We are the national postal operator and maintain the belts, feeders and diverters in our own sorting halls. We need a brushless servo motor for these axes, to be bought by open tender for several years.

1. Volume: 4,000 motors a year.
2. Torque is 2.2 N m held at standstill and 6.6 N m in short bursts. Speed is up to 6,000 rpm both ways. Our drives run from 230 V mains through a 325 V bus.
3. Diverters reverse constantly: rotor inertia no more than 2.5 kg cm². Cogging no more than 3 % of standstill torque.
4. Belts pull the shaft sideways with 400 N, 15 mm from its shoulder. Pushes of 150 N along it come now and then. Bearings must last 15,000 hours at full speed under the belt pull.
5. Any bidder's motor must fit our machines: IEC 60072 flange FF100, spigot 80 j6 x 3, four 7 mm holes on a 100 mm circle, M6 bolts fitted from behind. Shaft end 14 k6 x 30, its shoulder level with the mounting face, with a 5 x 5 x 20 key and an M5 centre hole.
6. Room: 280 mm behind the mounting face, and 102 mm square. On the connector side only, 100 mm from the shaft's axis. Mass up to 6 kg.
7. Our cables come along the motor from the shaft end, in straight M23 x 1 plugs: six contacts for power, twelve for signals.
8. Halls are at 0 to 40 °C, full of paper dust, and hosed down: IP65.
9. The motor reports its angle within a turn at switch-on, to 10 arcminutes, and warns the drive of an overheated winding. Our drives read all common sensors.
10. Our workshops must be able to change the angle sensor with hand tools, leaving rotor, bearings and winding in place.
11. The maker should be an established motor builder with winding, machining and test shops, and suppliers of castings, forgings, pressings, extrusions, plastics, rubber, heat treatment, coatings and catalogue parts.

The designer's answer:

**Torque inside a small square**

The flange fixes an 80 mm spigot and a 100 mm bolt circle, and the body may be 102 mm square. I make the flange and body 92 mm, which leaves an 80 mm bore for the stator. Torque goes with rotor diameter squared times length, but inertia with the fourth power of diameter, so the reversing diverters ask for a slim, long rotor.

I take 42 mm over the magnets and a 72 mm stack. The core, counted as a solid 36 mm cylinder, gives about 0.9 kg cm². The magnets give 0.164 kg x (1.95 cm)² = 0.6, and the end plates, sensor and shaft ends bring the total to about 2.0. A 54 mm rotor would need only 44 mm of stack, but its active part would rise by (54/42)² = 1.65, to 2.5 before the rest is added. It loses.

Six poles and 18 slots allow nine equal coils, each spanning three slots, three to a phase. Each has 28 turns of two 0.71 mm wires. I estimate 0.99 mWb a pole in the fundamental wave and a skew factor of 0.96. At 1,000 rpm that gives 84 x 0.96 x 3 x 104.7 x 0.00099 x √3 = 43 V peak between lines, so 260 V at 6,000 rpm, under the 325 V bus. The same constant gives 0.51 N m per ampere: 4.3 A at standstill, 13 A in bursts.

A phase has 22.5 m of 0.79 mm² copper, 0.49 ohm cold. Hot, the three lose 3 x 4.3² x 0.49 x 1.43 = 39 W. The plain body has 4 x 0.092 x 0.236 = 0.087 m² of side. At 10 W/m²K and 60 K above the air it sheds 52 W, and fins add to that. Three thermal switches in series, one on each phase's end turns, open at 130 °C.

With 18 slots and six poles, cogging repeats every 20 degrees. I split the rotor into three packs, each turned a further 6.67 degrees, which cancels the main wave. Three pairs of keyways in one lamination do this, so one die serves all packs. Two opposite keys drive the core and keep it balanced.

At 6,000 rpm the magnets pull outward with 0.164 x 0.0195 x 628² = 1,260 N in all. A glass band 0.4 mm thick and 83 mm long carries that at 1,260 / (2π x 0.4 x 83) = 6 MPa, where cured glass tape bears hundreds. It leaves a running gap of 0.6 mm.

**A body held by four bolts**

I compare a die-cast housing with an extruded one. At 1.2 degrees of draft a cast bore 134 mm long would taper by 2.8 mm a side, more than half the finished wall of 4.5 mm. A 6063 extrusion has no draft, carries the fins for nothing, and needs only sawing, boring and drilling before its paint. Both shields and the cover are A380 die castings: they have hubs, bosses and pockets that would otherwise all be milled, 4,000 times a year.

Short screws at each joint would need eight tapped holes in the housing. Instead four M5 bolts, 150 mm long, run from the rear shield through slots extruded in the corner ribs into the front shield. At 3 N m each pulls about 3 / (0.2 x 0.005) = 3,000 N. The rear bearing's share of the belt pull bends the front joint by 79 N x 0.139 m = 11 N m, some 85 N a bolt, so the joints stay shut. Lugs on the front plate let the bolts reach 9.3 mm into metal, where the plate alone has about 8.

The stator is shrunk into the housing at 170 °C, metal to metal for heat and earth. The fit lies between 0 and 0.125 mm. In service a housing 80 K warmer gives up 80 x 80 x 11e-6 = 0.07 mm, so the tight end holds and the loose end doesn't. Retaining compound and a 2.5 mm pin cover that end. The pin alone would see 6.6 / 0.04 = 165 N, or 34 MPa in shear.

**Belt pull and the two bearings**

The bearings stand 166.5 mm apart, and the belt pulls 33 mm outside the front one. That one takes 400 x 199.5 / 166.5 = 479 N and the rear 79 N. A 6202 in front, rated near 7.65 kN, lasts (7,650/479)³ million turns, about 11,000 hours. A 6203 at 9.5 kN lasts about 21,700, so it goes in front and the 6202 behind.

The rear bearing locates the shaft, between a shoulder and a screwed spring-steel plate, so the 150 N pushes go into that shoulder. The front one slides, preloaded by a wave washer, so the warm housing can lengthen. The washer presses with about 100 N, under 0.3 of the front bearing's load, so that life stands. Washer and push together load the rear one with 0.46 x 79 + 1.5 x 250 = 411 N, good for about 17,900 hours. The C45 shaft is worst at the grinding relief by its drive-end shoulder, 13.5 mm across: 6 N m of bending gives 25 MPa and 6.6 N m of torque 14 MPa of shear, together 34 MPa. Tripled for the notch that is 103 MPa; C45 bears about 250 in endless reversal.

**The sensor and the wiring room**

An optical encoder would be finer, but its electronics would sit in the heat behind the winding. A frameless resolver has no electronics, gives the angle at switch-on, and is ordered to 7 arcminutes. It sits behind the rear bearing, just under the cover. A nut holds its rotor, and three thick washers clamp its stator, which can be turned to set commutation. A moulded PA6-GF30 shield keeps leads off the turning nut.

Setting commutation takes a direct-current supply, which a sensor change must do without. So each resolver is ordered with its zero marked on the stator within 1 degree, and the rear shield is scribed to match when commutation is first set. A new one is turned to that line by hand. Two marks 1 degree out, and two lines 0.3 mm out at a radius of 26 mm, or 0.7 degrees, add up to 3.4 degrees. With three pole pairs that is 10.2 degrees of the current's cycle, and costs 1 - cos 10.2° = 1.6 % of torque. As much more current makes that up, for about 1 W of heat.

Two right-angle M23 receptacles stand on the rear shield, facing the shaft end. Inside, the stator's leads and the resolver's end in keyed plugs with slack under the cover, so final assembly and a sensor change need no soldering. An earth lug has its own screw.

**Keeping the hose out**

Each shield's spigot carries a 1.5 mm O-ring squeezed to 1.2. A greased seal with a dust lip runs on a hardened collar, 1.5 mm behind the shaft's shoulder so that a hub runs clear. A round O-ring under the cover would cross its screws, so I use a flat gasket in a bed, with the cover seating on the metal rim around it. The tie bolts open a path from the ribs into the wiring room. A small O-ring on each shank, pressed by the bolt's washer into a counterbore, closes it. The receptacles have gaskets and blind screw holes.

**Order of building**

Stator sheets are stamped and welded into a stack, lined, wound, wedged and varnished, then shrunk in. The rotor is built, banded, magnetised as one and balanced. The rear shield is pressed on to it at the bench, where the circlip can be seen. Both enter from behind, guided by a centre in the shaft's end, while the stator's plugs pass through two windows. Front shield, tie bolts and shaft seal follow, then resolver, receptacles and plugs. Commutation is set with direct current, and the rear shield scribed at the resolver's mark, before the cover closes.

**Against the needs**

- Volume: the tooling suits 4,000 a year; not costed.
- Torque: 2.2 and 6.6 N m by calculation; winding temperature to be tested in air at 40 °C.
- Speed: voltage allows 6,000 rpm; torque available there to be tested.
- Inertia: met by calculation, about 2.0 of the 2.5 kg cm² allowed. Cogging: to be tested.
- Shaft loads: met by calculation, 103 MPa against 250. Bearing life: the steel lasts about 21,700 hours in front and 17,900 behind, against 15,000; the grease isn't shown to, and its life must be worked out from its maker's data at the bearings' temperature, then tested.
- Flange, shaft end and cables: met as drawn, with four 7 mm holes on 100 mm, open from behind, a 14 k6 x 30 shaft end, 5 x 5 x 20 key, M5 centre hole, and six and twelve pins. The spigot is turned to +0.012 / -0.007 mm, which is j6. A band down to -0.009 mm would be easier to turn but would miss j6 by 0.002 mm, so I accept that this one may cost a slower finishing cut and more gauging.
- Room: met, with 253.5 mm of 280 behind the face, 92 mm square of 102, and 87.1 mm of 100 from the axis over the connectors.
- Mass: about 5 kg estimated; to be weighed.
- IP65: every path is closed once both plugs are on; to be tested.
- Angle: the resolver's order asks for 7 arcminutes, inside the 10 allowed; to be tested. Overheating signal: met, by the three switches, wired to two signal pins.
- Sensor change: met as to tools and parts left in place; the drive's zero stays open. The resolver is changed from behind with hand tools, and the new one is turned to the scribed line by hand; the torque lost to that setting, up to 1.6 %, is to be tested.

Some weak spots remain. The stator and rotor core depend on retaining compound at the loose end of their fits, so clean parts matter, and neither comes out for repair. Parts from that end must still be tested hot, for grip and earth contact. The receptacles don't swivel. After a sensor change the reported angle may stand up to 3.4 degrees off the old one, so the drive must be given the machine's zero again. Until then the error is far over 10 arcminutes, and the buyer must be asked whether its workshops can do this.

design.py (build123d, millimetres) builds the pieces and their assembly, and ends with product, the parts list, where each made piece names the folder of its shop programs. Its other words: bodies: what moves as one, the first standing still; joins: how the copies of a body hold; joints: a tree, each at 0 in the pose drawn; cables: drawn only; order: each copy with the way it comes from, and how far; show: about six seconds of the product at work; stands: false if it is held, hung or bolted down; mounted: what a wall, door or bench holds; yearly: how many are made in a year; spec: the ratings, loads, sizes and flows of such a product; drives: what moves each axis; tolerances: datums, sizes and fits that matter, by piece. Part 1 of 2:

FILE: design.py
"""Brushless servo motor, 92 mm frame: six poles, 18 slots, resolver feedback, 2.2 N m at stall."""
import functools
import math

from build123d import *

# Sizes along the motor ("_Z") run from the rear shield's back face toward the shaft end.

# Body
FRAME = 92
REAR_L, HOUSING_L, FRONT_L = 56, 134, 46
HOUSING_Z = REAR_L
FRONT_Z = HOUSING_Z + HOUSING_L
FACE_Z = FRONT_Z + FRONT_L
CORNER_D = 110
BODY_FLATS, BODY_CORNER_D = 91, 109.5
DRAFT, LONG_DRAFT, CORE_DRAFT = 1.5, 0.6, 1.2
STOCK = 0.5  # on the castings' machined faces
LEAD, EDGE = 0.5, 0.3  # lead-in chamfers and broken edges
SHRINK_FIT, CORE_PRESS, COLLAR_PRESS = 0.09, 0.02, 0.015  # interference of stator, rotor core and collar, on a diameter
SLIP, BOND = 0.04, 0.06  # play, and room for epoxy, on a diameter
K6, H7, P9 = 0.01, 0.01, 0.02  # shaft seats and bearing bores above their nominal size, keyways under it
K6_BAND, H7_BAND = (0.001 - K6, 0.012 - K6), (-H7, 0.025 - H7)  # ISO 286; all bands are under and over the size as drawn
SPIGOT_BAND = (-0.007, 0.012)  # j6
STATOR_BAND, CORE_BAND, COLLAR_BAND = (-0.075, 0.02), (-0.03, 0.03), (-0.011, 0)  # stator's rim, bores of rotor core and collar
M3_TAP, M4_TAP, M5_TAP = 2.5, 3.3, 4.2
M3_CLEAR, M4_CLEAR, M5_CLEAR = 3.4, 4.5, 5.3  # ISO 273; the fine series for M5 keeps the tie bolts' O-rings on their seats

# Housing
TUBE_D = 89
FIN_T, FIN_FIRST, FIN_PITCH, FINS = 2, 12.5, 8, 3
LAND_W, RIB_W, RIB_ROOT_W = 8, 12, 10
ROOT_R, TIP_R = 0.8, 0.4
BORE_D, EXTRUDED_D, MOUTH_D, MOUTH_L = 80, 78.6, 81, 1.5  # the mouth leads the O-rings in
TIE_PCD, TIE_L, TIE_WAY = 91, 150, (9.7, 6.2)  # tie bolts and their ways in the corner ribs
DOWEL_D, DOWEL_SLIP_D, DOWEL_L, DOWEL_DEPTH, DOWEL_AT = 2.5, 2.6, 8, 4.5, (0, 42.7)
STATOR_PIN_L, STATOR_PIN_IN, STATOR_PIN_Z = 6, 1.2, 150  # it stands into the bore from below and clocks the stator

# Spigots of both shields, with the groove for an O-ring
REGISTER_D, REGISTER_L, REGISTER_BORE = BORE_D - SLIP, 6, 72
ORING_D, ORING_CORD = 77, 1.5
GROOVE_D, GROOVE_W, GROOVE_AT = 77.6, 2.1, 1.9

# Front shield; flange, spigot and holes to IEC 60072 FF100
PLATE_T, PLATE_FLATS, NECK_D, NECK_R, FLANGE_T = 8, 91.4, 80, 2, 7
FLANGE_CORNER_D, FLANGE_BLEND = 115, 4
MOUNT_PCD, MOUNT_D = 100, 7
LUG_W, LUG_H, LUG_REACH = 10, 4.5, 53.5
LEAD_HOLE_D = 3.6  # cored for the tie bolts' tap drill
SPIGOT_D, SPIGOT_H, SPIGOT_BORE = 80, 3, 73
NOSE_T, FRONT_HUB_D, WEB_T, WEBS = 4.5, 47, 3, 6
NOSE_SINK = 1.5  # nose and seal lie behind the shaft's shoulder, so that a hub seated on it runs clear
SEAL = (22, 35, 7)  # DIN 3760 shaft seal
SEAL_WALL, SEAL_WALL_D = 2, 31
WAVE_D, WAVE_BORE, WAVE_T, WAVE_GAP, WAVE_SQUEEZE = 39.1, 33, 0.5, 1.5, 0.2
FRONT_BEARING = (17, 40, 12, 24.4)  # 6203: bore, outside, width, inner ring
SEAL_Z = FACE_Z - NOSE_SINK - SEAL[2]
WAVE_Z = SEAL_Z - SEAL_WALL - WAVE_GAP
FRONT_BEARING_Z = WAVE_Z - FRONT_BEARING[2]

# Rear shield
ROOM, ROOM_CORNER_D, ROOM_R, FLOOR_Z, FLOOR_T = (81, 84), 103.8, 1.9, 50, 4
BOSS_D, FLOOR_R, SPOT_D, SPOT_H = 8, 0.8, 10.5, 0.3  # cover screws' bosses; spot faces for the tie bolts
TIE_RING, TIE_GLAND = (4.5, 1), (7.4, 0.75)  # the O-ring that grips each tie bolt's shank, and the counterbore on whose floor the washer presses it
REAR_REGISTER_BORE = 74
BED, BED_CORNER_D, BED_R, BED_PLAY = (88.6, 90.4), 108.4, 6, 0.3  # the cover gasket's bed, inside a rim on which the cover seats
SAVER_D, SAVER_DEPTH = 5, 15  # cored pockets in the roots of those bosses
REAR_BEARING = (15, 35, 11, 21.4)  # 6202
REAR_BEARING_Z, REAR_HUB_D, SHOULDER_D = 46, 42, 30
CLAMP_PLATE_Z = REAR_BEARING_Z + REAR_BEARING[2]
CLAMP_PLATE_D, CLAMP_PLATE_T, CLAMP_PLATE_PCD, CLAMP_NIP = 52, 2, 43, 0.2  # the bearing stands out by the nip
CUP_D, CUP_BORE, CUP_Z, CUP_PCD, CUP_LUG_D = 58, 49, 18.5, 60, 7.5  # holds the resolver
HEEL_D, HEEL_REACH = 68, 2  # the clamps' lugs reach further out, and end in heels level with the resolver's step
WINDOW_R, WINDOW_W, WINDOW_L, WINDOW_ANGLE = 33, 6.2, 16, 30  # for the stator's leads and their plugs
EARTH_AT, EARTH_Z, EARTH_BOSS_D = (-4, -37), 32, 8
POST_X, POST_Y, POST_Z, POST_D = 9, 36.5, 19, 7  # a post on each side carries a socket for those plugs
PAD_X, PORT_D, PORT_L = -45.1, 15, 9  # connector face and cable ports
BEAD_D, BEAD_X, BEAD_THREAD = 6, -40.3, 5.3  # beads behind that face keep the receptacles' screw holes blind
M3_DEPTH, M4_DEPTH, TAP_ROOM = 8, 10, 1.5  # threads, and the drilled depth under them

# Cover
COVER_T, COVER_FLATS, COVER_CORNER_D, COVER_EDGE_R = 11, 91.4, 108.6, 1.2
DOME_D, DOME_H, DOME_ROOT_R, DOME_EDGE_R = 75, 6.5, 1.5, 0.8
RECESS_D, RECESS_H = 60, 0.5
COVER_SCREWS, SINK_D, SINK_H = (50, 80), 8, 5
COVER_WALL, LIP_W, LIP_T, LIP_H, LIP_PLAY = 3, 16, 2.5, 3, 0.35
LIP_CROSS = (ROOM[0] - 0.6, ROOM[1] - 0.6, LIP_W + 3)  # the cross round the lips that stays as cast when the face is milled
GASKET_T, GASKET_GAP, GASKET_WEB = 1.5, 1.15, 3.1  # all flat gaskets, free and squeezed in their beds

# Right-angle M23 x 1 receptacles
CONNECTOR_Z, CONNECTOR_PITCH = REAR_L / 2, 32
COLUMN_D, COLUMN_H, COLUMN_FLUTE = 25, 42, (9, 1)
BARREL_H, BARREL_D, BARREL_L, BARREL_NECK_D, BARREL_COLLAR = 26, 23, 44, 20, (24, 17, 24)
BASE_W, BASE_T, BASE_R, BASE_HOLES, BASE_HOLE_D = 28, 3.5, 3, 22.6, 3.2
BASE_BED_D, BASE_GASKET_D, DRIVER_D = 23, 22, 6  # the gasket's bed under the flange; flutes in the neck for the screws
COLUMN_BORE, COLUMN_FLOOR, NECK_BORE = 19, 6, 14.5
INSERT_D, INSERT_AT, INSERT_L, PIN_OUT, PIN_TAIL = 19.5, 22, 10, 9, 3
LATCH = 0.4  # how far inserts and pins click behind their shoulders
POWER_PIN_D, POWER_PCD, SIGNAL_PIN_D, SIGNAL_PCD = 2, 10, 1, 13

# Stator
SLOTS, POLES, SHEET_T, SHEETS = 18, 6, 0.5, 144
STACK_L = SHEETS * SHEET_T
STACK_Z = HOUSING_Z + (HOUSING_L - STACK_L) / 2
STATOR_BORE, TOOTH_W, SLOT_MOUTH, SLOT_R = 44, 3.8, 2, 1
TIP_X, SLOT_X0, SLOT_X1 = 22.8, 23.5, 34.5  # tooth tip, slot's top and bottom from the axis
NOTCH_D, PIN_WAY = 3, (2.6, 1.5)  # stacking notches in the rim, and the way for the stator pin
FILM_T, LINER_PLAY, CUFF = 0.25, 0.05, 3  # liners, wedges and phase separators are of one film; the play fills with varnish
WEDGE_LAP, WEDGE_R = 3.5, 0.5  # the wedge's legs lap the liner's
COIL_SPAN, COIL_RISE, HEAD_H, HEAD_T, HEAD_R0, HEAD_R1, HEAD_PAST = 60, 5, 11, 4.2, 26.5, 33.2, 10  # end turns
COIL_NECK = (3.6, 9)  # the bundle between slot and end turn
SEPARATOR_LAP, SEPARATOR_PAST = 2, 6  # it stands out from the end turns that it parts, along the axis and in degrees
HEAD_OUT = CUFF + COIL_RISE + SEPARATOR_LAP + HEAD_H
TAPE_W, TAPE_T = 6, 0.3

# Rotor
CORE_BORE, CORE_D, MAGNET_T, MAGNET_L, MAGNET_ARC, RINGS, BAND_T = 20, 36, 3, 23.8, 50, 3, 0.4
PACK_L = STACK_L / RINGS
SKEW = 360 / SLOTS / RINGS
NIB_W, NIB_H, LIGHT_D, LIGHT_PCD = 2.6, 0.8, 3.5, 29.4
ROTOR_D = CORE_D + 2 * MAGNET_T
BALANCE_T = 6
CORE_KEY, CORE_KEY_DEPTH, HUB_KEY_DEPTH, KEY_PLAY, KEYWAY_R = (4, 70), 2.5, 1.8, 0.1, 0.3

# Resolver, size 21
RESOLVER_D, RESOLVER_BACK_D, RESOLVER_GAP_D, RESOLVER_BORE = 52.4, 49, 33, 12.7
RESOLVER_Z, RESOLVER_L, RESOLVER_STEP = 6, 26, 12
RESOLVER_SEAT_Z = RESOLVER_Z + RESOLVER_L
RESOLVER_KEY, RESOLVER_KEY_DEPTH, RESOLVER_HUB_DEPTH = (2, 16), 1.2, 1
CLEAT_D, CLEAT_T = 10.5, 2.5
HOOD_WALL, HOOD_D, HOOD_TOP_D, HOOD_SKIRT, HOOD_H, HOOD_LEG = 1.5, 53.6, 28, 16, 31, (10, 9)

# Shaft; the end is IEC 60072 14 k6 x 30 with a DIN 6885 A key and a DIN 332 M5 centre hole
END_D, END_L, END_KEY, END_KEY_DEPTH, END_TAP_L = 14, 30, (5, 20), 3, 12.5
STOP_D, WAIST_D, TAIL_CENTRE, END_CENTRE = 23, 19.5, 4.25, 8.1
TAIL_Z, TAIL_D, TAIL_PITCH, NUT_T, NUT_H = -9.5, 12, 1, 10.8, 14.4
JOURNAL_LEAD, SHOULDER_EDGE = 1.5, 0.1  # taper into the rear bearing; broken edge of the resolver's shoulder
CLIP_D, CLIP_T, CLIP_GROOVE_W = 14.3, 1, 1.1  # DIN 471 15 x 1
RELIEF = 0.25  # grinding reliefs, as wide as the circlip's groove

# Leads and small parts
POWER_WIRE, LINK_WIRE, SIGNAL_WIRE = 1.8, 1.8, 0.9  # over their insulation or glass sleeve
SWITCH, LUG_T, LUG_L = (3.6, 9, 3), 0.8, 11  # thermal switch, earth lug
PLUG_T, PLUG_L, PLUG_IN, PLUG_KEY, PLUG_PLAY = 4.6, 12, 7, 1, 0.1
PHASE_PLUG_W, RESOLVER_PLUG_W, SENSOR_PLUG_W, PHASE_PITCH, SIGNAL_PITCH = 11, 7.5, 5, 3.5, 2
SOCKET_L, SOCKET_WALL, EAR_T, EAR_L, CATCH_W, CATCH_AT = 10, 1, 2, 4.5, 2.4, 1
TIE_WASHER, TOOTHED_WASHER = (5.3, 10, 1), (4.3, 8, 0.5)
RATING_PLATE = (44, 70, 0.8)


def polar(radius, angle):
    return radius * math.cos(math.radians(angle)), radius * math.sin(math.radians(angle))


def lean(height, angle):
    """What a diameter gains over that height of draft."""
    return 2 * height * math.tan(math.radians(angle))


def half_section(*corners):
    """The section of a round piece, from corners (diameter, z) or (diameter, z, radius)."""
    with BuildSketch() as sketch:
        Polygon(*[(c[0] / 2, c[1]) for c in corners], align=None)
        for d, z, radius in (c for c in corners if len(c) == 3):
            fillet(sketch.vertices().sort_by_distance((d / 2, z))[0], radius)
    return Plane.XZ * sketch.sketch


def frame_outline(flats, corner_d, z=0, blend=0):
    """A square whose corners are turned off."""
    with BuildSketch(Plane.XY.offset(z)) as sketch:
        Rectangle(flats, flats)
        Circle(corner_d / 2, mode=Mode.INTERSECT)
        if blend:
            fillet(sketch.vertices(), blend)
    return sketch.sketch


def drafted(outline, height, angle):
    """A prism along z, up or down from its outline, that narrows by the draft angle."""
    way = (0, 0, math.copysign(1, height))
    with BuildPart() as prism:
        extrude(outline, abs(height), dir=way)
        walls = [f for f in prism.faces() if f.bounding_box().size.Z > 0.01]
        draft(walls, Plane(outline.bounding_box().center(), z_dir=way), angle)
    return prism.part


def edges_at(part, z):
    return part.edges().filter_by(lambda e: abs(e.bounding_box().min.Z - z) < 0.01 and abs(e.bounding_box().max.Z - z) < 0.01)


def revolved(*corners):
    with BuildPart() as body:
        revolve(half_section(*corners))
    return body.part


def tapped_hole(thread, tap_drill, depth, room=TAP_ROOM):
    """A blind tapped hole that runs from z = 0 toward -z."""
    end = depth + room
    return revolved((0, 0), (thread, 0), (thread, -depth), (tap_drill, -depth), (tap_drill, -end), (0, -end - 0.18 * tap_drill))


TIES = [polar(TIE_PCD / 2, 45 + 90 * k) for k in range(4)]
MOUNTS = [polar(MOUNT_PCD / 2, 45 + 90 * k) for k in range(4)]
COVER_HOLES = [(sx * COVER_SCREWS[0] / 2, sy * COVER_SCREWS[1] / 2) for sx, sy in ((1, 1), (-1, 1), (-1, -1), (1, -1))]


# ---------------------------------------------------------------- housing

@functools.cache
def housing_section():
    with BuildSketch() as section:
        Circle(TUBE_D / 2)
        for turn in (0, 90):
            with Locations(Rot(Z=turn)):
                Rectangle(BODY_FLATS, LAND_W)
                with Locations(*[(0, side * (FIN_FIRST + k * FIN_PITCH)) for k in range(FINS) for side in (1, -1)]):
                    Rectangle(BODY_FLATS, FIN_T)
        with PolarLocations(0, 4, 45):
            root, top = BORE_D / 2, BODY_CORNER_D / 2
            Polygon((root, -RIB_ROOT_W / 2), (top, -RIB_W / 2), (top + 1, 0), (top, RIB_W / 2), (root, RIB_ROOT_W / 2), align=None)
        Circle(BODY_CORNER_D / 2, mode=Mode.INTERSECT)
        Circle(EXTRUDED_D / 2, mode=Mode.SUBTRACT)
        with PolarLocations((TIE_PCD + TIE_WAY[0] - TIE_WAY[1]) / 2, 4, 45):
            SlotOverall(*TIE_WAY, mode=Mode.SUBTRACT)
    return section.sketch


@functools.cache
def housing_profile():
    """The extrusion, cut to length."""
    def under_skin(edge):
        p = edge.center()
        return min(BODY_FLATS / 2 - max(abs(p.X), abs(p.Y)), BODY_CORNER_D / 2 - math.hypot(p.X, p.Y))

    def is_root(edge):
        x, y = abs(edge.center().X), abs(edge.center().Y)
        return under_skin(edge) > 1 and min(x, y) > LAND_W and abs(x - y) > TIE_WAY[1]

    with BuildPart() as profile:
        extrude(housing_section(), HOUSING_L)
        fillet(profile.edges().filter_by(Axis.Z).filter_by(lambda e: under_skin(e) < 0.01), TIP_R)
        fillet(profile.edges().filter_by(Axis.Z).filter_by(is_root), ROOT_R)
    return profile.part


# Register for the rear shield; register and stator seat from the front, down to a shoulder
HOUSING_BORES = (
    [(MOUTH_D, 0), (BORE_D, MOUTH_L), (BORE_D, REGISTER_L + 1)],
    [(MOUTH_D, HOUSING_L), (BORE_D, HOUSING_L - MOUTH_L), (BORE_D, STACK_Z - HOUSING_Z)],
)


def make_housing():
    with BuildPart() as housing:
        add(housing_profile())
        for bore in HOUSING_BORES:
            revolve(half_section((0, bore[0][1]), *bore, (0, bore[-1][1])), mode=Mode.SUBTRACT)
        with Locations((*DOWEL_AT, 0), (*DOWEL_AT, HOUSING_L)):
            Cylinder(DOWEL_D / 2, 2 * DOWEL_DEPTH, mode=Mode.SUBTRACT)
        with Locations(Location((0, BODY_FLATS / 2, STATOR_PIN_Z - HOUSING_Z), (90, 0, 0))):
            Cylinder(DOWEL_D / 2, BODY_FLATS - EXTRUDED_D, mode=Mode.SUBTRACT)
    return housing.part


# ---------------------------------------------------------------- shields and cover

def register_cut(face, way):
    """What is turned off a shield's joint face at z = face, leaving the spigot that points along way."""
    corners = [
        (2 * FRAME, 0), (REGISTER_D, 0), (REGISTER_D, GROOVE_AT), (GROOVE_D, GROOVE_AT), (GROOVE_D, GROOVE_AT + GROOVE_W),
        (REGISTER_D, GROOVE_AT + GROOVE_W), (REGISTER_D, REGISTER_L - LEAD), (REGISTER_D - 2 * LEAD, REGISTER_L),
        (REGISTER_BORE - 2, REGISTER_L), (REGISTER_BORE - 2, REGISTER_L + 1), (2 * FRAME, REGISTER_L + 1),
    ]
    return half_section(*[(d, face + way * z) for d, z in corners])


# Stations in the front shield, from its joint face
FLANGE_BACK, NOSE_FACE = FRONT_L - FLANGE_T, FRONT_L - NOSE_SINK
NOSE_BACK, SEAL_FLOOR = NOSE_FACE - NOSE_T, NOSE_FACE - SEAL[2]
SEAT_FLOOR = SEAL_FLOOR - SEAL_WALL
HUB_END = FRONT_BEARING_Z - FRONT_Z - 2
NECK_SLOPE = lean((FLANGE_CORNER_D - NECK_D) / 4, DRAFT)
FRONT_SEAT_D, SEAL_SEAT_D = FRONT_BEARING[1] + H7, SEAL[1]


def neck_room(outside_d):
    """The section of the room round the neck, which two slides form; both its faces open outward."""
    rise = lean((outside_d - NECK_D) / 4, DRAFT)
    low, high = PLATE_T + NECK_SLOPE, FLANGE_BACK - STOCK - NECK_SLOPE
    return half_section((outside_d, low - rise), (NECK_D, low, NECK_R), (NECK_D, high, NECK_R), (outside_d, high + rise))


def web_roots(casting):
    """The edges along which the webs' flanks meet hub, nose and neck."""
    flanks = casting.faces().filter_by(GeomType.PLANE).filter_by(lambda f: abs(f.normal_at().Z) < 0.1 and math.hypot(f.center().X, f.center().Y) < REGISTER_BORE / 2)
    return [edge for flank in flanks for edge in flank.edges() if edge.center().Z > HUB_END + 4.5]


@functools.cache
def front_casting():
    flange_from, mouth = FLANGE_BACK - 2 * STOCK - NECK_SLOPE, -REGISTER_L - STOCK
    with BuildPart() as casting:
        add(drafted(frame_outline(PLATE_FLATS, BODY_CORNER_D, PLATE_T + 1, 1), -PLATE_T - 1 - STOCK, DRAFT))
        add(drafted(frame_outline(FRAME + 3 * STOCK, FLANGE_CORNER_D + 3 * STOCK, flange_from, FLANGE_BLEND), FRONT_L + STOCK - flange_from, DRAFT))
        revolve(half_section(
            (0, mouth), (BORE_D + 2 * STOCK, mouth), (BORE_D + 3 * STOCK, -STOCK, FLOOR_R), (NECK_D + 3 * NECK_R, -STOCK), (NECK_D + 3 * NECK_R, FRONT_L + STOCK),
            (SPIGOT_D + 3 * STOCK, FRONT_L + STOCK, FLOOR_R), (SPIGOT_D + 2 * STOCK, FRONT_L + SPIGOT_H + STOCK), (0, FRONT_L + SPIGOT_H + STOCK)))
        revolve(neck_room(2 * FRAME), mode=Mode.SUBTRACT)
        # Lugs that lengthen the tie bolts' threads
        with BuildSketch(Plane.XY.offset(PLATE_T - 1)):
            with PolarLocations(LUG_REACH - LUG_W, 4, 45):
                SlotOverall(2 * LUG_W, LUG_W)
        extrude(amount=LUG_H + 1)
        with Locations(*[(x, y, -STOCK) for x, y in TIES]):
            add(revolved((0, 0), (LEAD_HOLE_D, 0), (LEAD_HOLE_D - lean(PLATE_T, 2 * DRAFT), PLATE_T + 1, 1), (0, PLATE_T + 1)), mode=Mode.SUBTRACT)
        # Cored from behind, round the bearing hub, and from the nose
        hub_foot = FRONT_HUB_D + lean(NOSE_BACK - HUB_END, CORE_DRAFT)
        seat, seal, wall = FRONT_BEARING[1] - 2 * STOCK, SEAL[1] - 2 * STOCK, SEAL_WALL_D - 2 * STOCK
        revolve(half_section(
            (0, mouth), (REGISTER_BORE, mouth), (REGISTER_BORE - lean(NOSE_BACK - mouth, CORE_DRAFT), NOSE_BACK, 1.5), (hub_foot, NOSE_BACK, 1.5),
            (FRONT_HUB_D, HUB_END, 1), (seat, HUB_END), (seat - lean(SEAT_FLOOR - HUB_END, CORE_DRAFT), SEAT_FLOOR - STOCK, 0.8), (wall, SEAT_FLOOR - STOCK),
            (wall - 0.3, SEAL_FLOOR + STOCK), (seal - 0.4, SEAL_FLOOR + STOCK, 0.8), (seal, NOSE_FACE), (SPIGOT_BORE - 1, NOSE_FACE, 1),
            (SPIGOT_BORE, FRONT_L + SPIGOT_H + STOCK), (0, FRONT_L + SPIGOT_H + STOCK)), mode=Mode.SUBTRACT)
        # Webs from the hub to the neck
        with BuildSketch(Plane.XY.offset(NOSE_BACK + 1)) as web:
            Rectangle((NECK_D - FRONT_HUB_D) / 2, WEB_T + 0.5)
        with PolarLocations((NECK_D + FRONT_HUB_D) / 4 - 2, WEBS):
            add(drafted(web.sketch, HUB_END + 3 - NOSE_BACK, CORE_DRAFT))
        fillet(web_roots(casting), FLOOR_R)
    return casting.part


FRONT_SEAT = [(FRONT_SEAT_D + 2 * LEAD, HUB_END), (FRONT_SEAT_D, HUB_END + LEAD), (FRONT_SEAT_D, SEAT_FLOOR), (SEAL_WALL_D, SEAT_FLOOR), (SEAL_WALL_D, SEAL_FLOOR + 1)]
SEAL_SEAT = [(SEAL_SEAT_D + LEAD, NOSE_FACE), (SEAL_SEAT_D, NOSE_FACE - 2 * LEAD), (SEAL_SEAT_D, SEAL_FLOOR)]


def make_front_shield():
    with BuildPart() as shield:
        add(front_casting())
        revolve(register_cut(0, -1), mode=Mode.SUBTRACT)
        for seat in (FRONT_SEAT, SEAL_SEAT):
            revolve(half_section((0, seat[0][1]), *seat, (0, seat[-1][1])), mode=Mode.SUBTRACT)
        # Mounting face, spigot and the flange's back
        nose = FRONT_L + SPIGOT_H
        revolve(half_section(
            (2 * FRAME, FRONT_L), (SPIGOT_D, FRONT_L), (SPIGOT_D, nose - LEAD), (SPIGOT_D - 2 * LEAD, nose), (0, nose), (0, nose + 1), (2 * FRAME, nose + 1)), mode=Mode.SUBTRACT)
        revolve(half_section((2 * FRAME, FLANGE_BACK - 5), (NECK_D, FLANGE_BACK - 5), (NECK_D, FLANGE_BACK, NECK_R), (2 * FRAME, FLANGE_BACK)), mode=Mode.SUBTRACT)
        extrude(frame_outline(FRAME, FLANGE_CORNER_D, -REGISTER_L - 1, FLANGE_BLEND), 2 * FRONT_L, mode=Mode.INTERSECT)
        with Locations(*[(x, y, FRONT_L - FLANGE_T / 2) for x, y in MOUNTS]):
            Cylinder(MOUNT_D / 2, FLANGE_T + 2, mode=Mode.SUBTRACT)
        with Locations(*TIES):
            Cylinder(5 / 2, 2 * (PLATE_T + LUG_H + 1), mode=Mode.SUBTRACT)  # M5
        with Locations(DOWEL_AT):
            Cylinder(DOWEL_SLIP_D / 2, 2 * DOWEL_DEPTH, mode=Mode.SUBTRACT)
    return shield.part


def room_outline(z):
    """The wiring room at the rear shield's mouth, with a boss for each cover screw."""
    with BuildSketch(Plane.XY.offset(z)) as room:
        Rectangle(ROOM[0], FRAME)
        Circle(ROOM_CORNER_D / 2, mode=Mode.INTERSECT)
        with GridLocations(0, ROOM[1] + 10, 1, 2):
            Rectangle(COVER_SCREWS[0], 10, mode=Mode.SUBTRACT)
        for x, y in COVER_HOLES:
            SlotCenterPoint((x, 1.2 * y), (x, y), BOSS_D, mode=Mode.SUBTRACT)
            SlotCenterPoint((1.2 * x, 1.2 * y), (x, y), BOSS_D, mode=Mode.SUBTRACT)
        fillet(room.vertices(), ROOM_R)
    return room.sketch


def cup_outline(z):
    """The resolver cup's outside, with three long lugs for the clamps and three short ones for the shield."""
    with BuildSketch(Plane.XY.offset(z)) as cup:
        Circle(CUP_D / 2)
        with PolarLocations(CUP_BORE / 2, 3):
            SlotCenterToCenter(CUP_PCD + 2 * HEEL_REACH - CUP_BORE, CUP_LUG_D)
        with Locations(*HOOD_HOLES):
            Circle(CUP_LUG_D / 2)
        fillet([corner for corner in cup.vertices() if math.hypot(corner.X, corner.Y) < CUP_D / 2 + 0.01], 2)
    return cup.sketch


def bed_outline(z, less=0):
    """The cover gasket's bed, or what is that much smaller across."""
    with BuildSketch(Plane.XY.offset(z)) as bed:
        Rectangle(BED[0] - less, BED[1] - less)
        Circle((BED_CORNER_D - less) / 2, mode=Mode.INTERSECT)
        fillet(bed.vertices(), BED_R - less / 2)
    return bed.sketch


def wall_boss(x, y, z, d):
    """A boss that stands on the wiring room's floor, and runs into the nearer wall."""
    with BuildSketch(Plane.XY.offset(z)) as top:
        SlotCenterPoint((x, y + math.copysign(1.5, y)), (x, y), d)
    return drafted(top.sketch, FLOOR_Z + 1 - z, -CORE_DRAFT)


def window_outline(angle, more=0):
    """A window in the wiring room's floor."""
    with BuildSketch(Plane.XY.offset(FLOOR_Z)) as window:
        with Locations(Rot(Z=angle) * Pos(WINDOW_R, 0)):
            SlotOverall(WINDOW_L + more, WINDOW_W + more, rotation=90)
    return window.sketch


POWER_ANGLE, SIGNAL_ANGLE = 180 + WINDOW_ANGLE, 180 - WINDOW_ANGLE
POSTS = [(POST_X, -POST_Y), (POST_X, POST_Y)]
HEEL_Z = RESOLVER_Z + RESOLVER_STEP
CUP_FLOOR_Z = REAR_BEARING_Z - FLOOR_T
HUB_FACE_Z = CLAMP_PLATE_Z - CLAMP_NIP
REAR_SEAT_D, RESOLVER_SEAT_D = REAR_BEARING[1] + H7, RESOLVER_D + SLIP
CLEATS = [polar(CUP_PCD / 2, 120 * k) for k in range(3)]
HOOD_HOLES = [polar(CUP_PCD / 2, 60 + 120 * k) for k in range(3)]
CLAMP_HOLES = [polar(CLAMP_PLATE_PCD / 2, 45 + 90 * k) for k in range(4)]
POWER_Y, SIGNAL_Y = -CONNECTOR_PITCH / 2, CONNECTOR_PITCH / 2
BASE_SCREWS = [(y + a * BASE_HOLES / 2, CONNECTOR_Z + b * BASE_HOLES / 2) for y in (POWER_Y, SIGNAL_Y) for a in (-1, 1) for b in (-1, 1)]
BEAD_Z, BEAD_TAP_ROOM = CONNECTOR_Z - (BASE_HOLES + BEAD_D) / 2, TAP_ROOM - 0.5


@functools.cache
def rear_casting():
    mouth, floor_front, top = REAR_L + REGISTER_L + STOCK, FLOOR_Z + FLOOR_T, HEEL_Z - STOCK
    with BuildPart() as room:
        add(drafted(room_outline(-STOCK), FLOOR_Z + STOCK, CORE_DRAFT))
        add(drafted(cup_outline(top), FLOOR_Z + 1 - top, -CORE_DRAFT), mode=Mode.SUBTRACT)
        fillet(edges_at(room, FLOOR_Z), FLOOR_R)
    with BuildPart() as casting:
        add(drafted(frame_outline(FRAME, CORNER_D, -STOCK, 1), REAR_L + 2 * STOCK, LONG_DRAFT))
        revolve(half_section((0, REAR_L), (BORE_D + 6, REAR_L), (BORE_D + 6, REAR_L + STOCK), (BORE_D + 3 * STOCK, REAR_L + STOCK, FLOOR_R), (BORE_D + 2 * STOCK, mouth), (0, mouth)))
        add(room.part, mode=Mode.SUBTRACT)
        add(drafted(bed_outline(-STOCK, STOCK), GASKET_GAP, 6 * DRAFT), mode=Mode.SUBTRACT)
        with Locations(*[(x, y, REAR_L + STOCK) for x, y in COVER_HOLES]):
            add(revolved((0, 0), (SAVER_D, 0), (SAVER_D - lean(SAVER_DEPTH, 2 * DRAFT), -SAVER_DEPTH, 1.2), (0, -SAVER_DEPTH)), mode=Mode.SUBTRACT)
        add(wall_boss(*EARTH_AT, EARTH_Z, EARTH_BOSS_D))
        for post in POSTS:
            add(wall_boss(*post, POST_Z, POST_D))
        with BuildSketch(Plane.XY.offset(BEAD_Z)) as bead:
            Circle(BEAD_D / 2)
        with Locations(*[(BEAD_X, y) for y, z in BASE_SCREWS if z < CONNECTOR_Z]):
            add(drafted(bead.sketch, FLOOR_Z + 1 - BEAD_Z, -CORE_DRAFT))
        # Cored from the front inside the spigot, with the bearing hub standing in it
        revolve(half_section(
            (0, mouth), (REAR_REGISTER_BORE, mouth), (REAR_REGISTER_BORE - 0.5, floor_front, FLOOR_R), (CUP_D - 6, floor_front, 1),
            (CUP_D - 6.6, REAR_BEARING_Z, 1), (0, REAR_BEARING_Z)), mode=Mode.SUBTRACT)
        revolve(half_section(
            (0, CUP_FLOOR_Z), (CUP_D - 6, CUP_FLOOR_Z), (CUP_D - 6, REAR_BEARING_Z), (REAR_HUB_D + 1.2, REAR_BEARING_Z, FLOOR_R),
            (REAR_HUB_D, CLAMP_PLATE_Z + STOCK), (0, CLAMP_PLATE_Z + STOCK)))
        with BuildSketch(Plane.XY.offset(CLAMP_PLATE_Z + STOCK)) as lug:
            SlotCenterToCenter(2, CUP_LUG_D)
        with PolarLocations(CLAMP_PLATE_PCD / 2 + 1, 4, 45):
            add(drafted(lug.sketch, REAR_BEARING_Z - 1 - CLAMP_PLATE_Z - STOCK, -2 * DRAFT))
        # Resolver's cup and bearing seat
        cup, seat, wall = RESOLVER_D - 2 * STOCK, REAR_BEARING[1] - 2 * STOCK, SHOULDER_D - 2 * STOCK
        revolve(half_section(
            (0, top), (cup, top), (cup - 0.6, RESOLVER_SEAT_Z - STOCK), (CUP_BORE, RESOLVER_SEAT_Z - STOCK), (CUP_BORE - 0.5, CUP_FLOOR_Z, 1.5),
            (wall, CUP_FLOOR_Z), (wall - 0.3, REAR_BEARING_Z + STOCK), (seat - 0.5, REAR_BEARING_Z + STOCK, 0.8), (seat, CLAMP_PLATE_Z + STOCK),
            (0, CLAMP_PLATE_Z + STOCK)), mode=Mode.SUBTRACT)
        # Windows for the phase plug and the sensor plug, which widen toward the stator to lead them in
        for angle in (POWER_ANGLE, SIGNAL_ANGLE):
            add(drafted(window_outline(angle), FLOOR_T + 1, -2 * DRAFT), mode=Mode.SUBTRACT)
            extrude(window_outline(angle), -1, mode=Mode.SUBTRACT)
    return casting.part


REAR_SEAT = [(REAR_SEAT_D + 2 * LEAD, HUB_FACE_Z), (REAR_SEAT_D, HUB_FACE_Z - LEAD), (REAR_SEAT_D, REAR_BEARING_Z), (SHOULDER_D, REAR_BEARING_Z), (SHOULDER_D, CUP_FLOOR_Z - 1)]
RESOLVER_SEAT = [(RESOLVER_SEAT_D + 2 * LEAD, CUP_Z), (RESOLVER_SEAT_D, CUP_Z + LEAD), (RESOLVER_SEAT_D, RESOLVER_SEAT_Z)]


def make_rear_shield():
    with BuildPart() as shield:
        add(rear_casting())
        revolve(register_cut(REAR_L, 1), mode=Mode.SUBTRACT)
        revolve(half_section((0, REAR_L + 3), (CUP_D, REAR_L + 3), (CUP_D, HUB_FACE_Z), *REAR_SEAT, (0, REAR_SEAT[-1][1])), mode=Mode.SUBTRACT)
        revolve(half_section(
            (0, -1), (2 * FRAME, -1), (2 * FRAME, 0), (HEEL_D + 5, 0), (HEEL_D + 5, HEEL_Z), (HEEL_D, HEEL_Z), (HEEL_D, CUP_Z), *RESOLVER_SEAT,
            (0, RESOLVER_SEAT_Z)), mode=Mode.SUBTRACT)
        extrude(bed_outline(0), GASKET_GAP, mode=Mode.SUBTRACT)
        with Locations(*[Location((x, y, FLOOR_Z - 5), (180, 0, 0)) for x, y in TIES]):
            CounterBoreHole(M5_CLEAR / 2, SPOT_D / 2, 5 + SPOT_H, depth=20)
            Hole(TIE_GLAND[0] / 2, 5 + SPOT_H + TIE_GLAND[1])
        with Locations((*DOWEL_AT, REAR_L)):
            Cylinder(DOWEL_SLIP_D / 2, 2 * DOWEL_DEPTH, mode=Mode.SUBTRACT)
        with Locations(*[(x, y, REAR_BEARING_Z) for x, y in CLAMP_HOLES]):
            Cylinder(3 / 2, 24, mode=Mode.SUBTRACT)  # M3
        with Locations(*[Location((x, y, z), (180, 0, 0)) for holes, z in ((CLEATS + HOOD_HOLES, CUP_Z), (POSTS, POST_Z)) for x, y in holes]):
            add(tapped_hole(3, M3_TAP, M3_DEPTH), mode=Mode.SUBTRACT)
        with Locations(*[Location(p, (180, 0, 0)) for p in [*[(x, y, GASKET_GAP) for x, y in COVER_HOLES], (*EARTH_AT, EARTH_Z)]]):
            add(tapped_hole(4, M4_TAP, M4_DEPTH), mode=Mode.SUBTRACT)
        # Connector face, with a port and four blind M3 holes for each receptacle
        with BuildSketch(Plane.YZ.offset(PAD_X)):
            Rectangle(FRAME, 3 * REAR_L)
        extrude(amount=-2, mode=Mode.SUBTRACT)
        with BuildSketch(Plane.YZ.offset(PAD_X)):
            with Locations((POWER_Y, CONNECTOR_Z), (SIGNAL_Y, CONNECTOR_Z)):
                Circle(PORT_D / 2)
        extrude(amount=PORT_L, mode=Mode.SUBTRACT)
        with Locations(*[Location((PAD_X, y, z), (0, -90, 0)) for y, z in BASE_SCREWS]):
            add(tapped_hole(3, M3_TAP, BEAD_THREAD, BEAD_TAP_ROOM), mode=Mode.SUBTRACT)
    return shield.part


@functools.cache
def cover_casting():
    top, ceiling = -COVER_T - DOME_H, COVER_WALL - COVER_T
    with BuildSketch(Plane.XY.offset(STOCK)) as room:
        Rectangle(ROOM[0] - 2, ROOM[1] - 2)
        Circle(ROOM_CORNER_D / 2 - 1, mode=Mode.INTERSECT)
        with GridLocations(*COVER_SCREWS, 2, 2):
            Circle(SINK_D / 2 + 2, mode=Mode.SUBTRACT)
        fillet(room.vertices(), 1.5)
    with BuildPart() as hollow:
        add(drafted(room.sketch, ceiling - STOCK, 2 * DRAFT))
        fillet(edges_at(hollow, ceiling), FLOOR_R)
    with BuildPart() as cover:
        add(drafted(frame_outline(COVER_FLATS, COVER_CORNER_D, STOCK, 2), -COVER_T - STOCK, DRAFT))
        fillet(edges_at(cover, -COVER_T), COVER_EDGE_R)
        revolve(half_section(
            (0, 1 - COVER_T), (DOME_D + 6, 1 - COVER_T), (DOME_D + 6, -COVER_T), (DOME_D, -COVER_T, DOME_ROOT_R), (DOME_D - lean(DOME_H, 5), top, DOME_EDGE_R),
            (RECESS_D + RECESS_H, top), (RECESS_D, top + RECESS_H), (0, top + RECESS_H)))
        add(hollow.part, mode=Mode.SUBTRACT)
        inside = DOME_D - 2 * COVER_WALL
        revolve(half_section(
            (0, 0), (inside + 6, 0), (inside + 6, ceiling), (inside, ceiling, 2), (inside - lean(DOME_H, 5), top + COVER_WALL, 1.5), (0, top + COVER_WALL)), mode=Mode.SUBTRACT)
        # Four lips pilot it in the rear shield's mouth
        with BuildSketch(Plane.XY.offset(ceiling - 1)) as lip:
            RectangleRounded(LIP_T + 1, LIP_W, 1)
        reach = [side / 2 - LIP_PLAY - LIP_T / 2 - 0.2 for side in ROOM]
        with Locations(*[Rot(Z=90 * k) * Pos(reach[k % 2], 0) for k in range(4)]):
            add(drafted(lip.sketch, LIP_H + 1 - ceiling, 2))
        with Locations(*COVER_HOLES):
            add(revolved((0, -COVER_T - 1), (SINK_D + 0.3, -COVER_T - 1), (SINK_D, SINK_H - COVER_T, 0.5), (0, SINK_H - COVER_T)), mode=Mode.SUBTRACT)
    return cover.part


def make_cover():
    with BuildPart() as cover:
        add(cover_casting())
        with BuildSketch():
            Rectangle(FRAME, FRAME)
            Rectangle(LIP_CROSS[0], LIP_CROSS[2], mode=Mode.SUBTRACT)
            Rectangle(LIP_CROSS[2], LIP_CROSS[1], mode=Mode.SUBTRACT)
        extrude(amount=2 * STOCK, mode=Mode.SUBTRACT)
        with Locations(*COVER_HOLES):
            Cylinder(M4_CLEAR / 2, 2 * COVER_T, mode=Mode.SUBTRACT)
    return cover.part


def make_cover_gasket():
    """It runs inside the screws, and is notched for them."""
    with BuildPart() as gasket:
        with BuildSketch(mode=Mode.PRIVATE) as window:
            Rectangle(*ROOM)
            Circle((BED_CORNER_D - BED_PLAY) / 2 - GASKET_WEB, mode=Mode.INTERSECT)
            for x, y in COVER_HOLES:
                SlotCenterPoint((x, 1.2 * y), (x, y), M4_CLEAR + 2 * GASKET_WEB, mode=Mode.SUBTRACT)
        with BuildSketch():
            add(bed_outline(0, BED_PLAY))
            add(window.sketch, mode=Mode.SUBTRACT)
            for x, y in COVER_HOLES:
                SlotCenterPoint((x, 1.2 * y), (x, y), M4_CLEAR, mode=Mode.SUBTRACT)
        extrude(amount=GASKET_T)
    return gasket.part


def make_rating_plate():
    with BuildPart() as plate:
        with BuildSketch():
            RectangleRounded(*RATING_PLATE[:2], 2)
        extrude(amount=RATING_PLATE[2])
    return plate.part


# ---------------------------------------------------------------- stator

SLOT_PITCH = 360 / SLOTS
STATOR_D = BORE_D + SHRINK_FIT


def slot_half(x, inset=0):
    """Half the width of the slot on the x axis, between two parallel-sided teeth."""
    half = math.radians(SLOT_PITCH / 2)
    return x * math.tan(half) - (TOOTH_W / 2 + inset) / math.cos(half)


def slot_outline(start, inset):
    """The slot from x = start to its bottom, that far inside the iron."""
    end = SLOT_X1 - inset
    with BuildSketch() as slot:
        Polygon((start, -slot_half(start, inset)), (end, -slot_half(end, inset)), (end, slot_half(end, inset)), (start, slot_half(start, inset)), align=None)
        fillet(slot.vertices().group_by(Axis.X)[-1], SLOT_R - inset)
    return slot.sketch


SLOT_NECK = [(STATOR_BORE / 2 - 1, SLOT_MOUTH / 2), (TIP_X, SLOT_MOUTH / 2), (SLOT_X0, slot_half(SLOT_X0))]
NOTCHES = [polar(BORE_D / 2 + NOTCH_D / 6, SLOT_PITCH / 2 + 60 * k) for k in range(6)]


def make_stator_lamination():
    with BuildPart() as lamination:
        with BuildSketch():
            Circle(STATOR_D / 2)
            Circle(STATOR_BORE / 2, mode=Mode.SUBTRACT)
            with PolarLocations(0, SLOTS):
                add(slot_outline(SLOT_X0, 0), mode=Mode.SUBTRACT)
                Polygon(*[(x, -y) for x, y in SLOT_NECK], *SLOT_NECK[::-1], align=None, mode=Mode.SUBTRACT)
            with Locations(*NOTCHES):
                Circle(NOTCH_D / 2, mode=Mode.SUBTRACT)
            with Locations((0, BORE_D / 2)):
                Rectangle(PIN_WAY[0], 2 * PIN_WAY[1], mode=Mode.SUBTRACT)
        extrude(amount=SHEET_T)
    return lamination.part


LINER_X, COIL_INSET, LINER_L = SLOT_X0 + LINER_PLAY, LINER_PLAY + FILM_T, STACK_L + 2 * CUFF
LAP_X, HEAD_FOOT = LINER_X + WEDGE_LAP, LINER_L / 2 + COIL_RISE + SEPARATOR_LAP


def make_slot_liner():
    """Creased film that lines the slot up to the tooth tips; the hems that keep it in the slot aren't drawn"""
    with BuildPart() as liner:
        with BuildSketch():
            add(slot_outline(LINER_X, LINER_PLAY))
            add(slot_outline(LINER_X - 1, COIL_INSET), mode=Mode.SUBTRACT)
        extrude(amount=LINER_L / 2, both=True)
    return liner.part


def wedge_outline(depth, end):
    """The top of the lined slot as far as x = end, that deep under the wedge's outer face."""
    start, inset = LINER_X + depth, COIL_INSET + depth
    with BuildSketch() as top:
        Polygon((start, -slot_half(start, inset)), (end, -slot_half(end, inset)), (end, slot_half(end, inset)), (start, slot_half(start, inset)), align=None)
        fillet(top.vertices().group_by(Axis.X)[0], WEDGE_R - depth)
    return top.sketch


def make_slot_wedge():
    """A cap of creased film over the coil, whose legs lie inside the liner's."""
    with BuildPart() as wedge:
        with BuildSketch():
            add(wedge_outline(0, LAP_X))
            add(wedge_outline(FILM_T, LAP_X + 1), mode=Mode.SUBTRACT)
        extrude(amount=LINER_L / 2, both=True)
    return wedge.part


def head_r(angle):
    """The radius of a coil's end turn at that angle from its middle: the nine overlap like shingles."""
    return (HEAD_R0 + HEAD_R1) / 2 + (HEAD_R1 - HEAD_R0) * angle / COIL_SPAN


def head_slant(angle):
    """How far the end turn runs off the tangent there."""
    return math.degrees(math.atan((HEAD_R1 - HEAD_R0) / math.radians(COIL_SPAN) / head_r(angle)))


def on_head(angle):
    """A place on the end turn's middle line, with y along it."""
    return Rot(Z=angle) * Pos(head_r(angle), 0) * Rot(Z=-head_slant(angle))


def make_coil():
    """28 turns of two wires, drawn as their bundle"""
    half, foot = COIL_SPAN / 2, LINER_L / 2
    ends = (-half - HEAD_PAST, 0, half + HEAD_PAST)
    with BuildPart() as head:
        with BuildSketch(Plane.XY.offset(HEAD_FOOT)):
            with BuildLine():
                inner, outer = [ThreePointArc(*[polar(head_r(a) + side * HEAD_T / 2, a) for a in ends]) for side in (-1, 1)]
                Line(inner @ 0, outer @ 0)
                Line(inner @ 1, outer @ 1)
            make_face()
        extrude(amount=HEAD_H, dir=(0, 0, 1))
        fillet(edges_at(head, HEAD_FOOT + HEAD_H).filter_by(GeomType.LINE), 5)
    with BuildSketch() as leg:
        add(slot_outline(LAP_X, COIL_INSET))
        add(wedge_outline(FILM_T, LAP_X + 1))
    with BuildSketch() as neck:
        Rectangle(*COIL_NECK)
        fillet(neck.vertices().group_by(Axis.X)[-1], WEDGE_R)
    mouth = slot_outline(LINER_X + WEDGE_R, COIL_INSET + FILM_T)
    with BuildPart() as coil:
        add(head.part)
        for angle in (-half, half):
            top = Pos(Z=foot + COIL_RISE) * on_head(angle) * Pos(-0.15, 0) * neck.sketch
            extrude(Rot(Z=angle) * leg.sketch, foot, dir=(0, 0, 1))
            loft([Pos(Z=foot) * Rot(Z=angle) * mouth, top], ruled=True)
            extrude(top, SEPARATOR_LAP, dir=(0, 0, 1))
        mirror(about=Plane.XY)
    return coil.part


COIL_PITCH, SEPARATOR_H = 2 * SLOT_PITCH, HEAD_H + 2 * SEPARATOR_LAP


def separator_arc():
    """The line between a coil's end turn and the next one's, which lies inside it."""
    angles = (-SEPARATOR_PAST, COIL_PITCH / 2, COIL_PITCH + SEPARATOR_PAST)
    return Edge.make_three_point_arc(*[polar(head_r(a - COIL_PITCH / 2), a) for a in angles])


def make_phase_separator():
    with BuildPart() as separator:
        with BuildSketch():
            trace(separator_arc(), FILM_T)
        extrude(amount=SEPARATOR_H / 2, both=True)
    return separator.part


TAPE_D = 2 * head_r(COIL_SPAN / 2 + HEAD_PAST) + HEAD_T


def make_ring(bore, outside, height):
    with BuildPart() as ring:
        with BuildSketch():
            Circle(outside / 2)
            Circle(bore / 2, mode=Mode.SUBTRACT)
        extrude(amount=height)
    return ring.part


def make_thermal_switch():
    with BuildPart() as switch:
        Box(*SWITCH, align=(Align.CENTER, Align.CENTER, Align.MAX))
        fillet(switch.edges().filter_by(Axis.Z), 1.5)
    return switch.part


# ---------------------------------------------------------------- rotor

# Stations on the shaft, whose origin lies in the plane of the rear shield's back face
SHAFT_END_Z = FACE_Z + END_L
STOP_Z = STACK_Z + STACK_L + BALANCE_T
CORE_SEAT_Z = STACK_Z - BALANCE_T - 1
CLIP_Z = REAR_BEARING_Z - CLIP_GROOVE_W
THREAD_END_Z, TAIL_ROOT_D = RESOLVER_Z + 0.5, TAIL_D - 1.6 * TAIL_PITCH
REAR_JOURNAL, FRONT_JOURNAL, END_SEAT_D, CORE_SEAT_D = REAR_BEARING[0] + K6, FRONT_BEARING[0] + K6, END_D + K6, CORE_BORE + CORE_PRESS
TAIL_SEAT_D, CLIP_LAND_D = RESOLVER_BORE - SLIP / 2, REAR_BEARING[0] - 0.1
# From the tail to the largest diameter, and from the drive end to it
SHAFT_REAR = [
    (TAIL_D - 1.6, TAIL_Z), (TAIL_D, TAIL_Z + 0.8), (TAIL_D, THREAD_END_Z + 2 * TAIL_PITCH), (TAIL_SEAT_D, THREAD_END_Z + 2 * TAIL_PITCH + LEAD),
    (TAIL_SEAT_D, RESOLVER_SEAT_Z), (CLIP_LAND_D - 2 * SHOULDER_EDGE, RESOLVER_SEAT_Z), (CLIP_LAND_D, RESOLVER_SEAT_Z + LEAD), (CLIP_LAND_D, REAR_BEARING_Z),
    (REAR_JOURNAL, REAR_BEARING_Z + JOURNAL_LEAD), (REAR_JOURNAL, CLAMP_PLATE_Z), (WAIST_D - LEAD, CLAMP_PLATE_Z), (WAIST_D, CLAMP_PLATE_Z + LEAD / 2),
    (WAIST_D, CORE_SEAT_Z - 2 * LEAD), (CORE_SEAT_D, CORE_SEAT_Z), (CORE_SEAT_D, STOP_Z), (STOP_D, STOP_Z),
]
SHAFT_FRONT = [
    (END_D - 2 * LEAD, SHAFT_END_Z), (END_SEAT_D, SHAFT_END_Z - LEAD), (END_SEAT_D, FACE_Z), (FRONT_JOURNAL - LEAD, FACE_Z),
    (FRONT_JOURNAL, FACE_Z - 2 * LEAD), (FRONT_JOURNAL, FRONT_BEARING_Z), (STOP_D, FRONT_BEARING_Z),
]
# Grooves as (root, from, to): thread relief, circlip, grinding reliefs
SHAFT_GROOVES = [
    (TAIL_ROOT_D, THREAD_END_Z, THREAD_END_Z + 2 * TAIL_PITCH), (CLIP_D, CLIP_Z, REAR_BEARING_Z),
    (RESOLVER_BORE - 2 * RELIEF, RESOLVER_SEAT_Z - CLIP_GROOVE_W, RESOLVER_SEAT_Z),
    (REAR_BEARING[0] - 2 * RELIEF, CLAMP_PLATE_Z - CLIP_GROOVE_W, CLAMP_PLATE_Z), (CORE_BORE - 2 * RELIEF, STOP_Z - CLIP_GROOVE_W, STOP_Z),
    (FRONT_BEARING[0] - 2 * RELIEF, FRONT_BEARING_Z, FRONT_BEARING_Z + CLIP_GROOVE_W), (END_D - 2 * RELIEF, FACE_Z, FACE_Z + CLIP_GROOVE_W),
]
# Keyways as (width, length, middle, floor's distance from the axis), all in line; the core has a second one opposite, so that its keys balance
END_KEYWAY = (END_KEY[0] - P9, END_KEY[1], FACE_Z + END_L / 2, END_D / 2 - END_KEY_DEPTH)
CORE_KEYWAY = (CORE_KEY[0] - P9, CORE_KEY[1], STACK_Z + STACK_L / 2, CORE_BORE / 2 - CORE_KEY_DEPTH)

TAIL_KEYWAY = (RESOLVER_KEY[0] - P9, RESOLVER_KEY[1], RESOLVER_Z + RESOLVER_L / 2 + 1, RESOLVER_BORE / 2 - RESOLVER_KEY_DEPTH)


def make_shaft():
    with BuildPart() as shaft:
        revolve(half_section((0, TAIL_Z + TAIL_CENTRE / 2 / math.tan(math.radians(30))), (TAIL_CENTRE, TAIL_Z), *SHAFT_REAR, *SHAFT_FRONT[::-1], (0, SHAFT_END_Z)))
        for root, z0, z1 in SHAFT_GROOVES:
            revolve(half_section((root, z0), (STOP_D + 1, z0), (STOP_D + 1, z1), (root, z1)), mode=Mode.SUBTRACT)
        with Locations((0, 0, SHAFT_END_Z)):
            add(tapped_hole(5, M5_TAP, END_TAP_L), mode=Mode.SUBTRACT)
            add(revolved((0, 0), (END_CENTRE, 0), (0, -END_CENTRE / 2 / math.tan(math.radians(30)))), mode=Mode.SUBTRACT)
        for (width, length, middle, floor), side in ((END_KEYWAY, 1), (CORE_KEYWAY, 1), (CORE_KEYWAY, -1), (TAIL_KEYWAY, 1)):
            with BuildSketch(Plane.XZ.offset(side * floor)):
                with Locations((0, middle)):
                    SlotOverall(length, width, rotation=90)
            extrude(amount=side * width, mode=Mode.SUBTRACT)
    return shaft.part


def make_key(width, length):
    with BuildPart() as key:
        with BuildSketch():
            SlotOverall(length, width, rotation=90)
        extrude(amount=width)
    return key.part


# Three pairs of keyways lie between the lightening holes; each pair is a third of a slot further round, which skews the three packs against each other
KEY_ANGLES = [(k + 0.5) * 360 / POLES + SKEW * (k - 1) for k in range(RINGS)]


def make_rotor_lamination():
    with BuildPart() as lamination:
        with BuildSketch():
            Circle(CORE_D / 2)
            with PolarLocations(CORE_D / 2, POLES, 180 / POLES):
                Rectangle(2 * NIB_H, NIB_W)
            Circle(CORE_BORE / 2, mode=Mode.SUBTRACT)
            with PolarLocations(LIGHT_PCD / 2, POLES):
                Circle(LIGHT_D / 2, mode=Mode.SUBTRACT)
            for angle in KEY_ANGLES:
                RectangleRounded(CORE_BORE + 2 * HUB_KEY_DEPTH, CORE_KEY[0] + KEY_PLAY, KEYWAY_R, rotation=angle, mode=Mode.SUBTRACT)
        extrude(amount=SHEET_T)
    return lamination.part


def make_magnet():
    with BuildPart() as magnet:
        revolve(Rot(Z=-MAGNET_ARC / 2) * half_section((CORE_D, 0), (ROTOR_D, 0), (ROTOR_D, MAGNET_L), (CORE_D, MAGNET_L)), revolution_arc=MAGNET_ARC)
    return magnet.part


def bush_section(bore, outside, length, edge):
    return [(bore, edge), (bore + 2 * edge, 0), (outside - 2 * edge, 0), (outside, edge), (outside, length - edge),
            (outside - 2 * edge, length), (bore + 2 * edge, length), (bore, length - edge)]


BALANCE_PLATE = bush_section(CORE_SEAT_D + BOND, ROTOR_D, BALANCE_T, EDGE)


def make_balance_plate():
    """Blank as made: the balancing holes differ from rotor to rotor and aren't drawn"""
    with BuildPart() as plate:
        revolve(half_section(*BALANCE_PLATE))
    return plate.part


COLLAR_L, COLLAR_BORE = FACE_Z - WAVE_Z, FRONT_JOURNAL - COLLAR_PRESS
COLLAR = [(COLLAR_BORE, EDGE), (COLLAR_BORE + 2 * EDGE, 0), (SEAL[0] - 2 * EDGE, 0), (SEAL[0], EDGE), (SEAL[0], COLLAR_L - 1.5),
          (SEAL[0] - 1.2, COLLAR_L), (COLLAR_BORE + 2 * EDGE, COLLAR_L), (COLLAR_BORE, COLLAR_L - EDGE)]


def make_collar():
    """Backs the front bearing and carries the seal's lips, which slide on over the long chamfer."""
    with BuildPart() as collar:
        revolve(half_section(*COLLAR))
    return collar.part


# ---------------------------------------------------------------- bearings and seals

CLAMP_PLATE_BORE = SHOULDER_D + 1


def make_clamp_plate():
    with BuildPart() as plate:
        with BuildSketch():
            Circle(CLAMP_PLATE_D / 2)
            Circle(CLAMP_PLATE_BORE / 2, mode=Mode.SUBTRACT)
            with Locations(*CLAMP_HOLES):
                Circle(M3_CLEAR / 2, mode=Mode.SUBTRACT)
        extrude(amount=CLAMP_PLATE_T)
    return plate.part


def make_inner_ring(bearing):
    bore, _, width, ring = bearing
    with BuildPart() as inner:
        add(make_ring(bore, ring, width))
        chamfer(inner.edges().filter_by(GeomType.CIRCLE).group_by(SortBy.RADIUS)[0], LEAD)
    return inner.part


def make_outer_ring(bearing):
    """With balls, cage and seals"""
    _, outside, width, ring = bearing
    with BuildPart() as outer:
        add(make_ring(ring + 0.5, outside, width))
        chamfer(outer.edges().filter_by(GeomType.CIRCLE).group_by(SortBy.RADIUS)[-1], EDGE)
    return outer.part


def make_wave_washer():
    """Three waves, 3 high when free."""
    swing = (WAVE_GAP + WAVE_SQUEEZE - WAVE_T) / 2
    rims = [Edge.make_spline([(*polar(d / 2, a), swing * (1 + math.cos(math.radians(3 * a))) - WAVE_SQUEEZE / 2) for a in range(0, 360, 10)], periodic=True) for d in (WAVE_BORE, WAVE_D)]
    with BuildPart() as washer:
        extrude(Face.make_surface_from_curves(*rims), WAVE_T, dir=(0, 0, 1))
    return washer.part


def make_circlip():
    with BuildPart() as clip:
        with BuildSketch():
            with Locations((-0.4, 0)):
                Circle(CLIP_D / 2 + 1.8)
            with Locations((CLIP_D / 2 + 1.7, -2.2), (CLIP_D / 2 + 1.7, 2.2)):
                Circle(1.9)
                Circle(0.85, mode=Mode.SUBTRACT)
            Circle(CLIP_D / 2, mode=Mode.SUBTRACT)
            with Locations((CLIP_D / 2, 0)):
                Rectangle(CLIP_D, 1, mode=Mode.SUBTRACT)
        extrude(amount=CLIP_T)
    return clip.part


def make_shaft_seal():
    """Its open side and sprung lip face the machine (+z); the room between that lip and the dust lip is packed with grease."""
    shaft, outside, width = SEAL
    with BuildPart() as seal:
        revolve(half_section(
            (outside - 0.4, 0), (outside + 0.2, 0.8), (outside + 0.2, width), (outside - 4, width), (outside - 4, 1.8), (shaft + 4, 1.8),
            (shaft + 4.4, width - 0.6), (shaft + 1.4, width - 0.6), (shaft - 0.4, width - 1.6), (shaft + 1.8, 3), (shaft + 1.8, 1.4),
            (shaft - 0.2, 0.4), (shaft + 0.4, 0)))
    return seal.part


def make_o_ring(bore, cord):
    with BuildPart() as ring:
        Torus((bore + cord) / 2, cord / 2)
    return ring.part


# ---------------------------------------------------------------- resolver

def make_resolver_stator():
    with BuildPart() as stator:
        revolve(half_section(
            (RESOLVER_GAP_D + 0.6, 0), (RESOLVER_BACK_D - 1, 0), (RESOLVER_BACK_D, LEAD), (RESOLVER_BACK_D, RESOLVER_STEP), (RESOLVER_D, RESOLVER_STEP),
            (RESOLVER_D, RESOLVER_L - LEAD), (RESOLVER_D - 1, RESOLVER_L), (RESOLVER_GAP_D + 0.6, RESOLVER_L)))
        # Zero mark on the step, opposite the leads and clear of the clamps
        with Locations(Rot(Z=SIGNAL_ANGLE + 180) * Pos(RESOLVER_D / 2, 0, RESOLVER_STEP)):
            Box(2, 0.3, 0.4, mode=Mode.SUBTRACT)
    return stator.part


def make_resolver_rotor():
    """The rotary transformer and the wound core, on one sleeve."""
    with BuildPart() as rotor:
        revolve(half_section(*bush_section(RESOLVER_BORE, RESOLVER_GAP_D, RESOLVER_L, EDGE)))
        with Locations((0, 0, RESOLVER_STEP - 2)):
            add(make_ring(RESOLVER_GAP_D - 8, RESOLVER_GAP_D + 1, 3), mode=Mode.SUBTRACT)
        with Locations((0, -RESOLVER_BORE / 2, RESOLVER_L / 2)):
            Box(RESOLVER_KEY[0], 2 * RESOLVER_HUB_DEPTH, RESOLVER_L, mode=Mode.SUBTRACT)
    return rotor.part


def make_resolver_clamp():
    """A thick washer that bridges from the resolver's step to the heel outside its screw, and so can't bottom on the cup."""
    with BuildPart() as clamp:
        revolve(half_section((M3_CLEAR, -CLEAT_T), (CLEAT_D, -CLEAT_T), (CLEAT_D, 0), (M3_CLEAR, 0)))
    return clamp.part
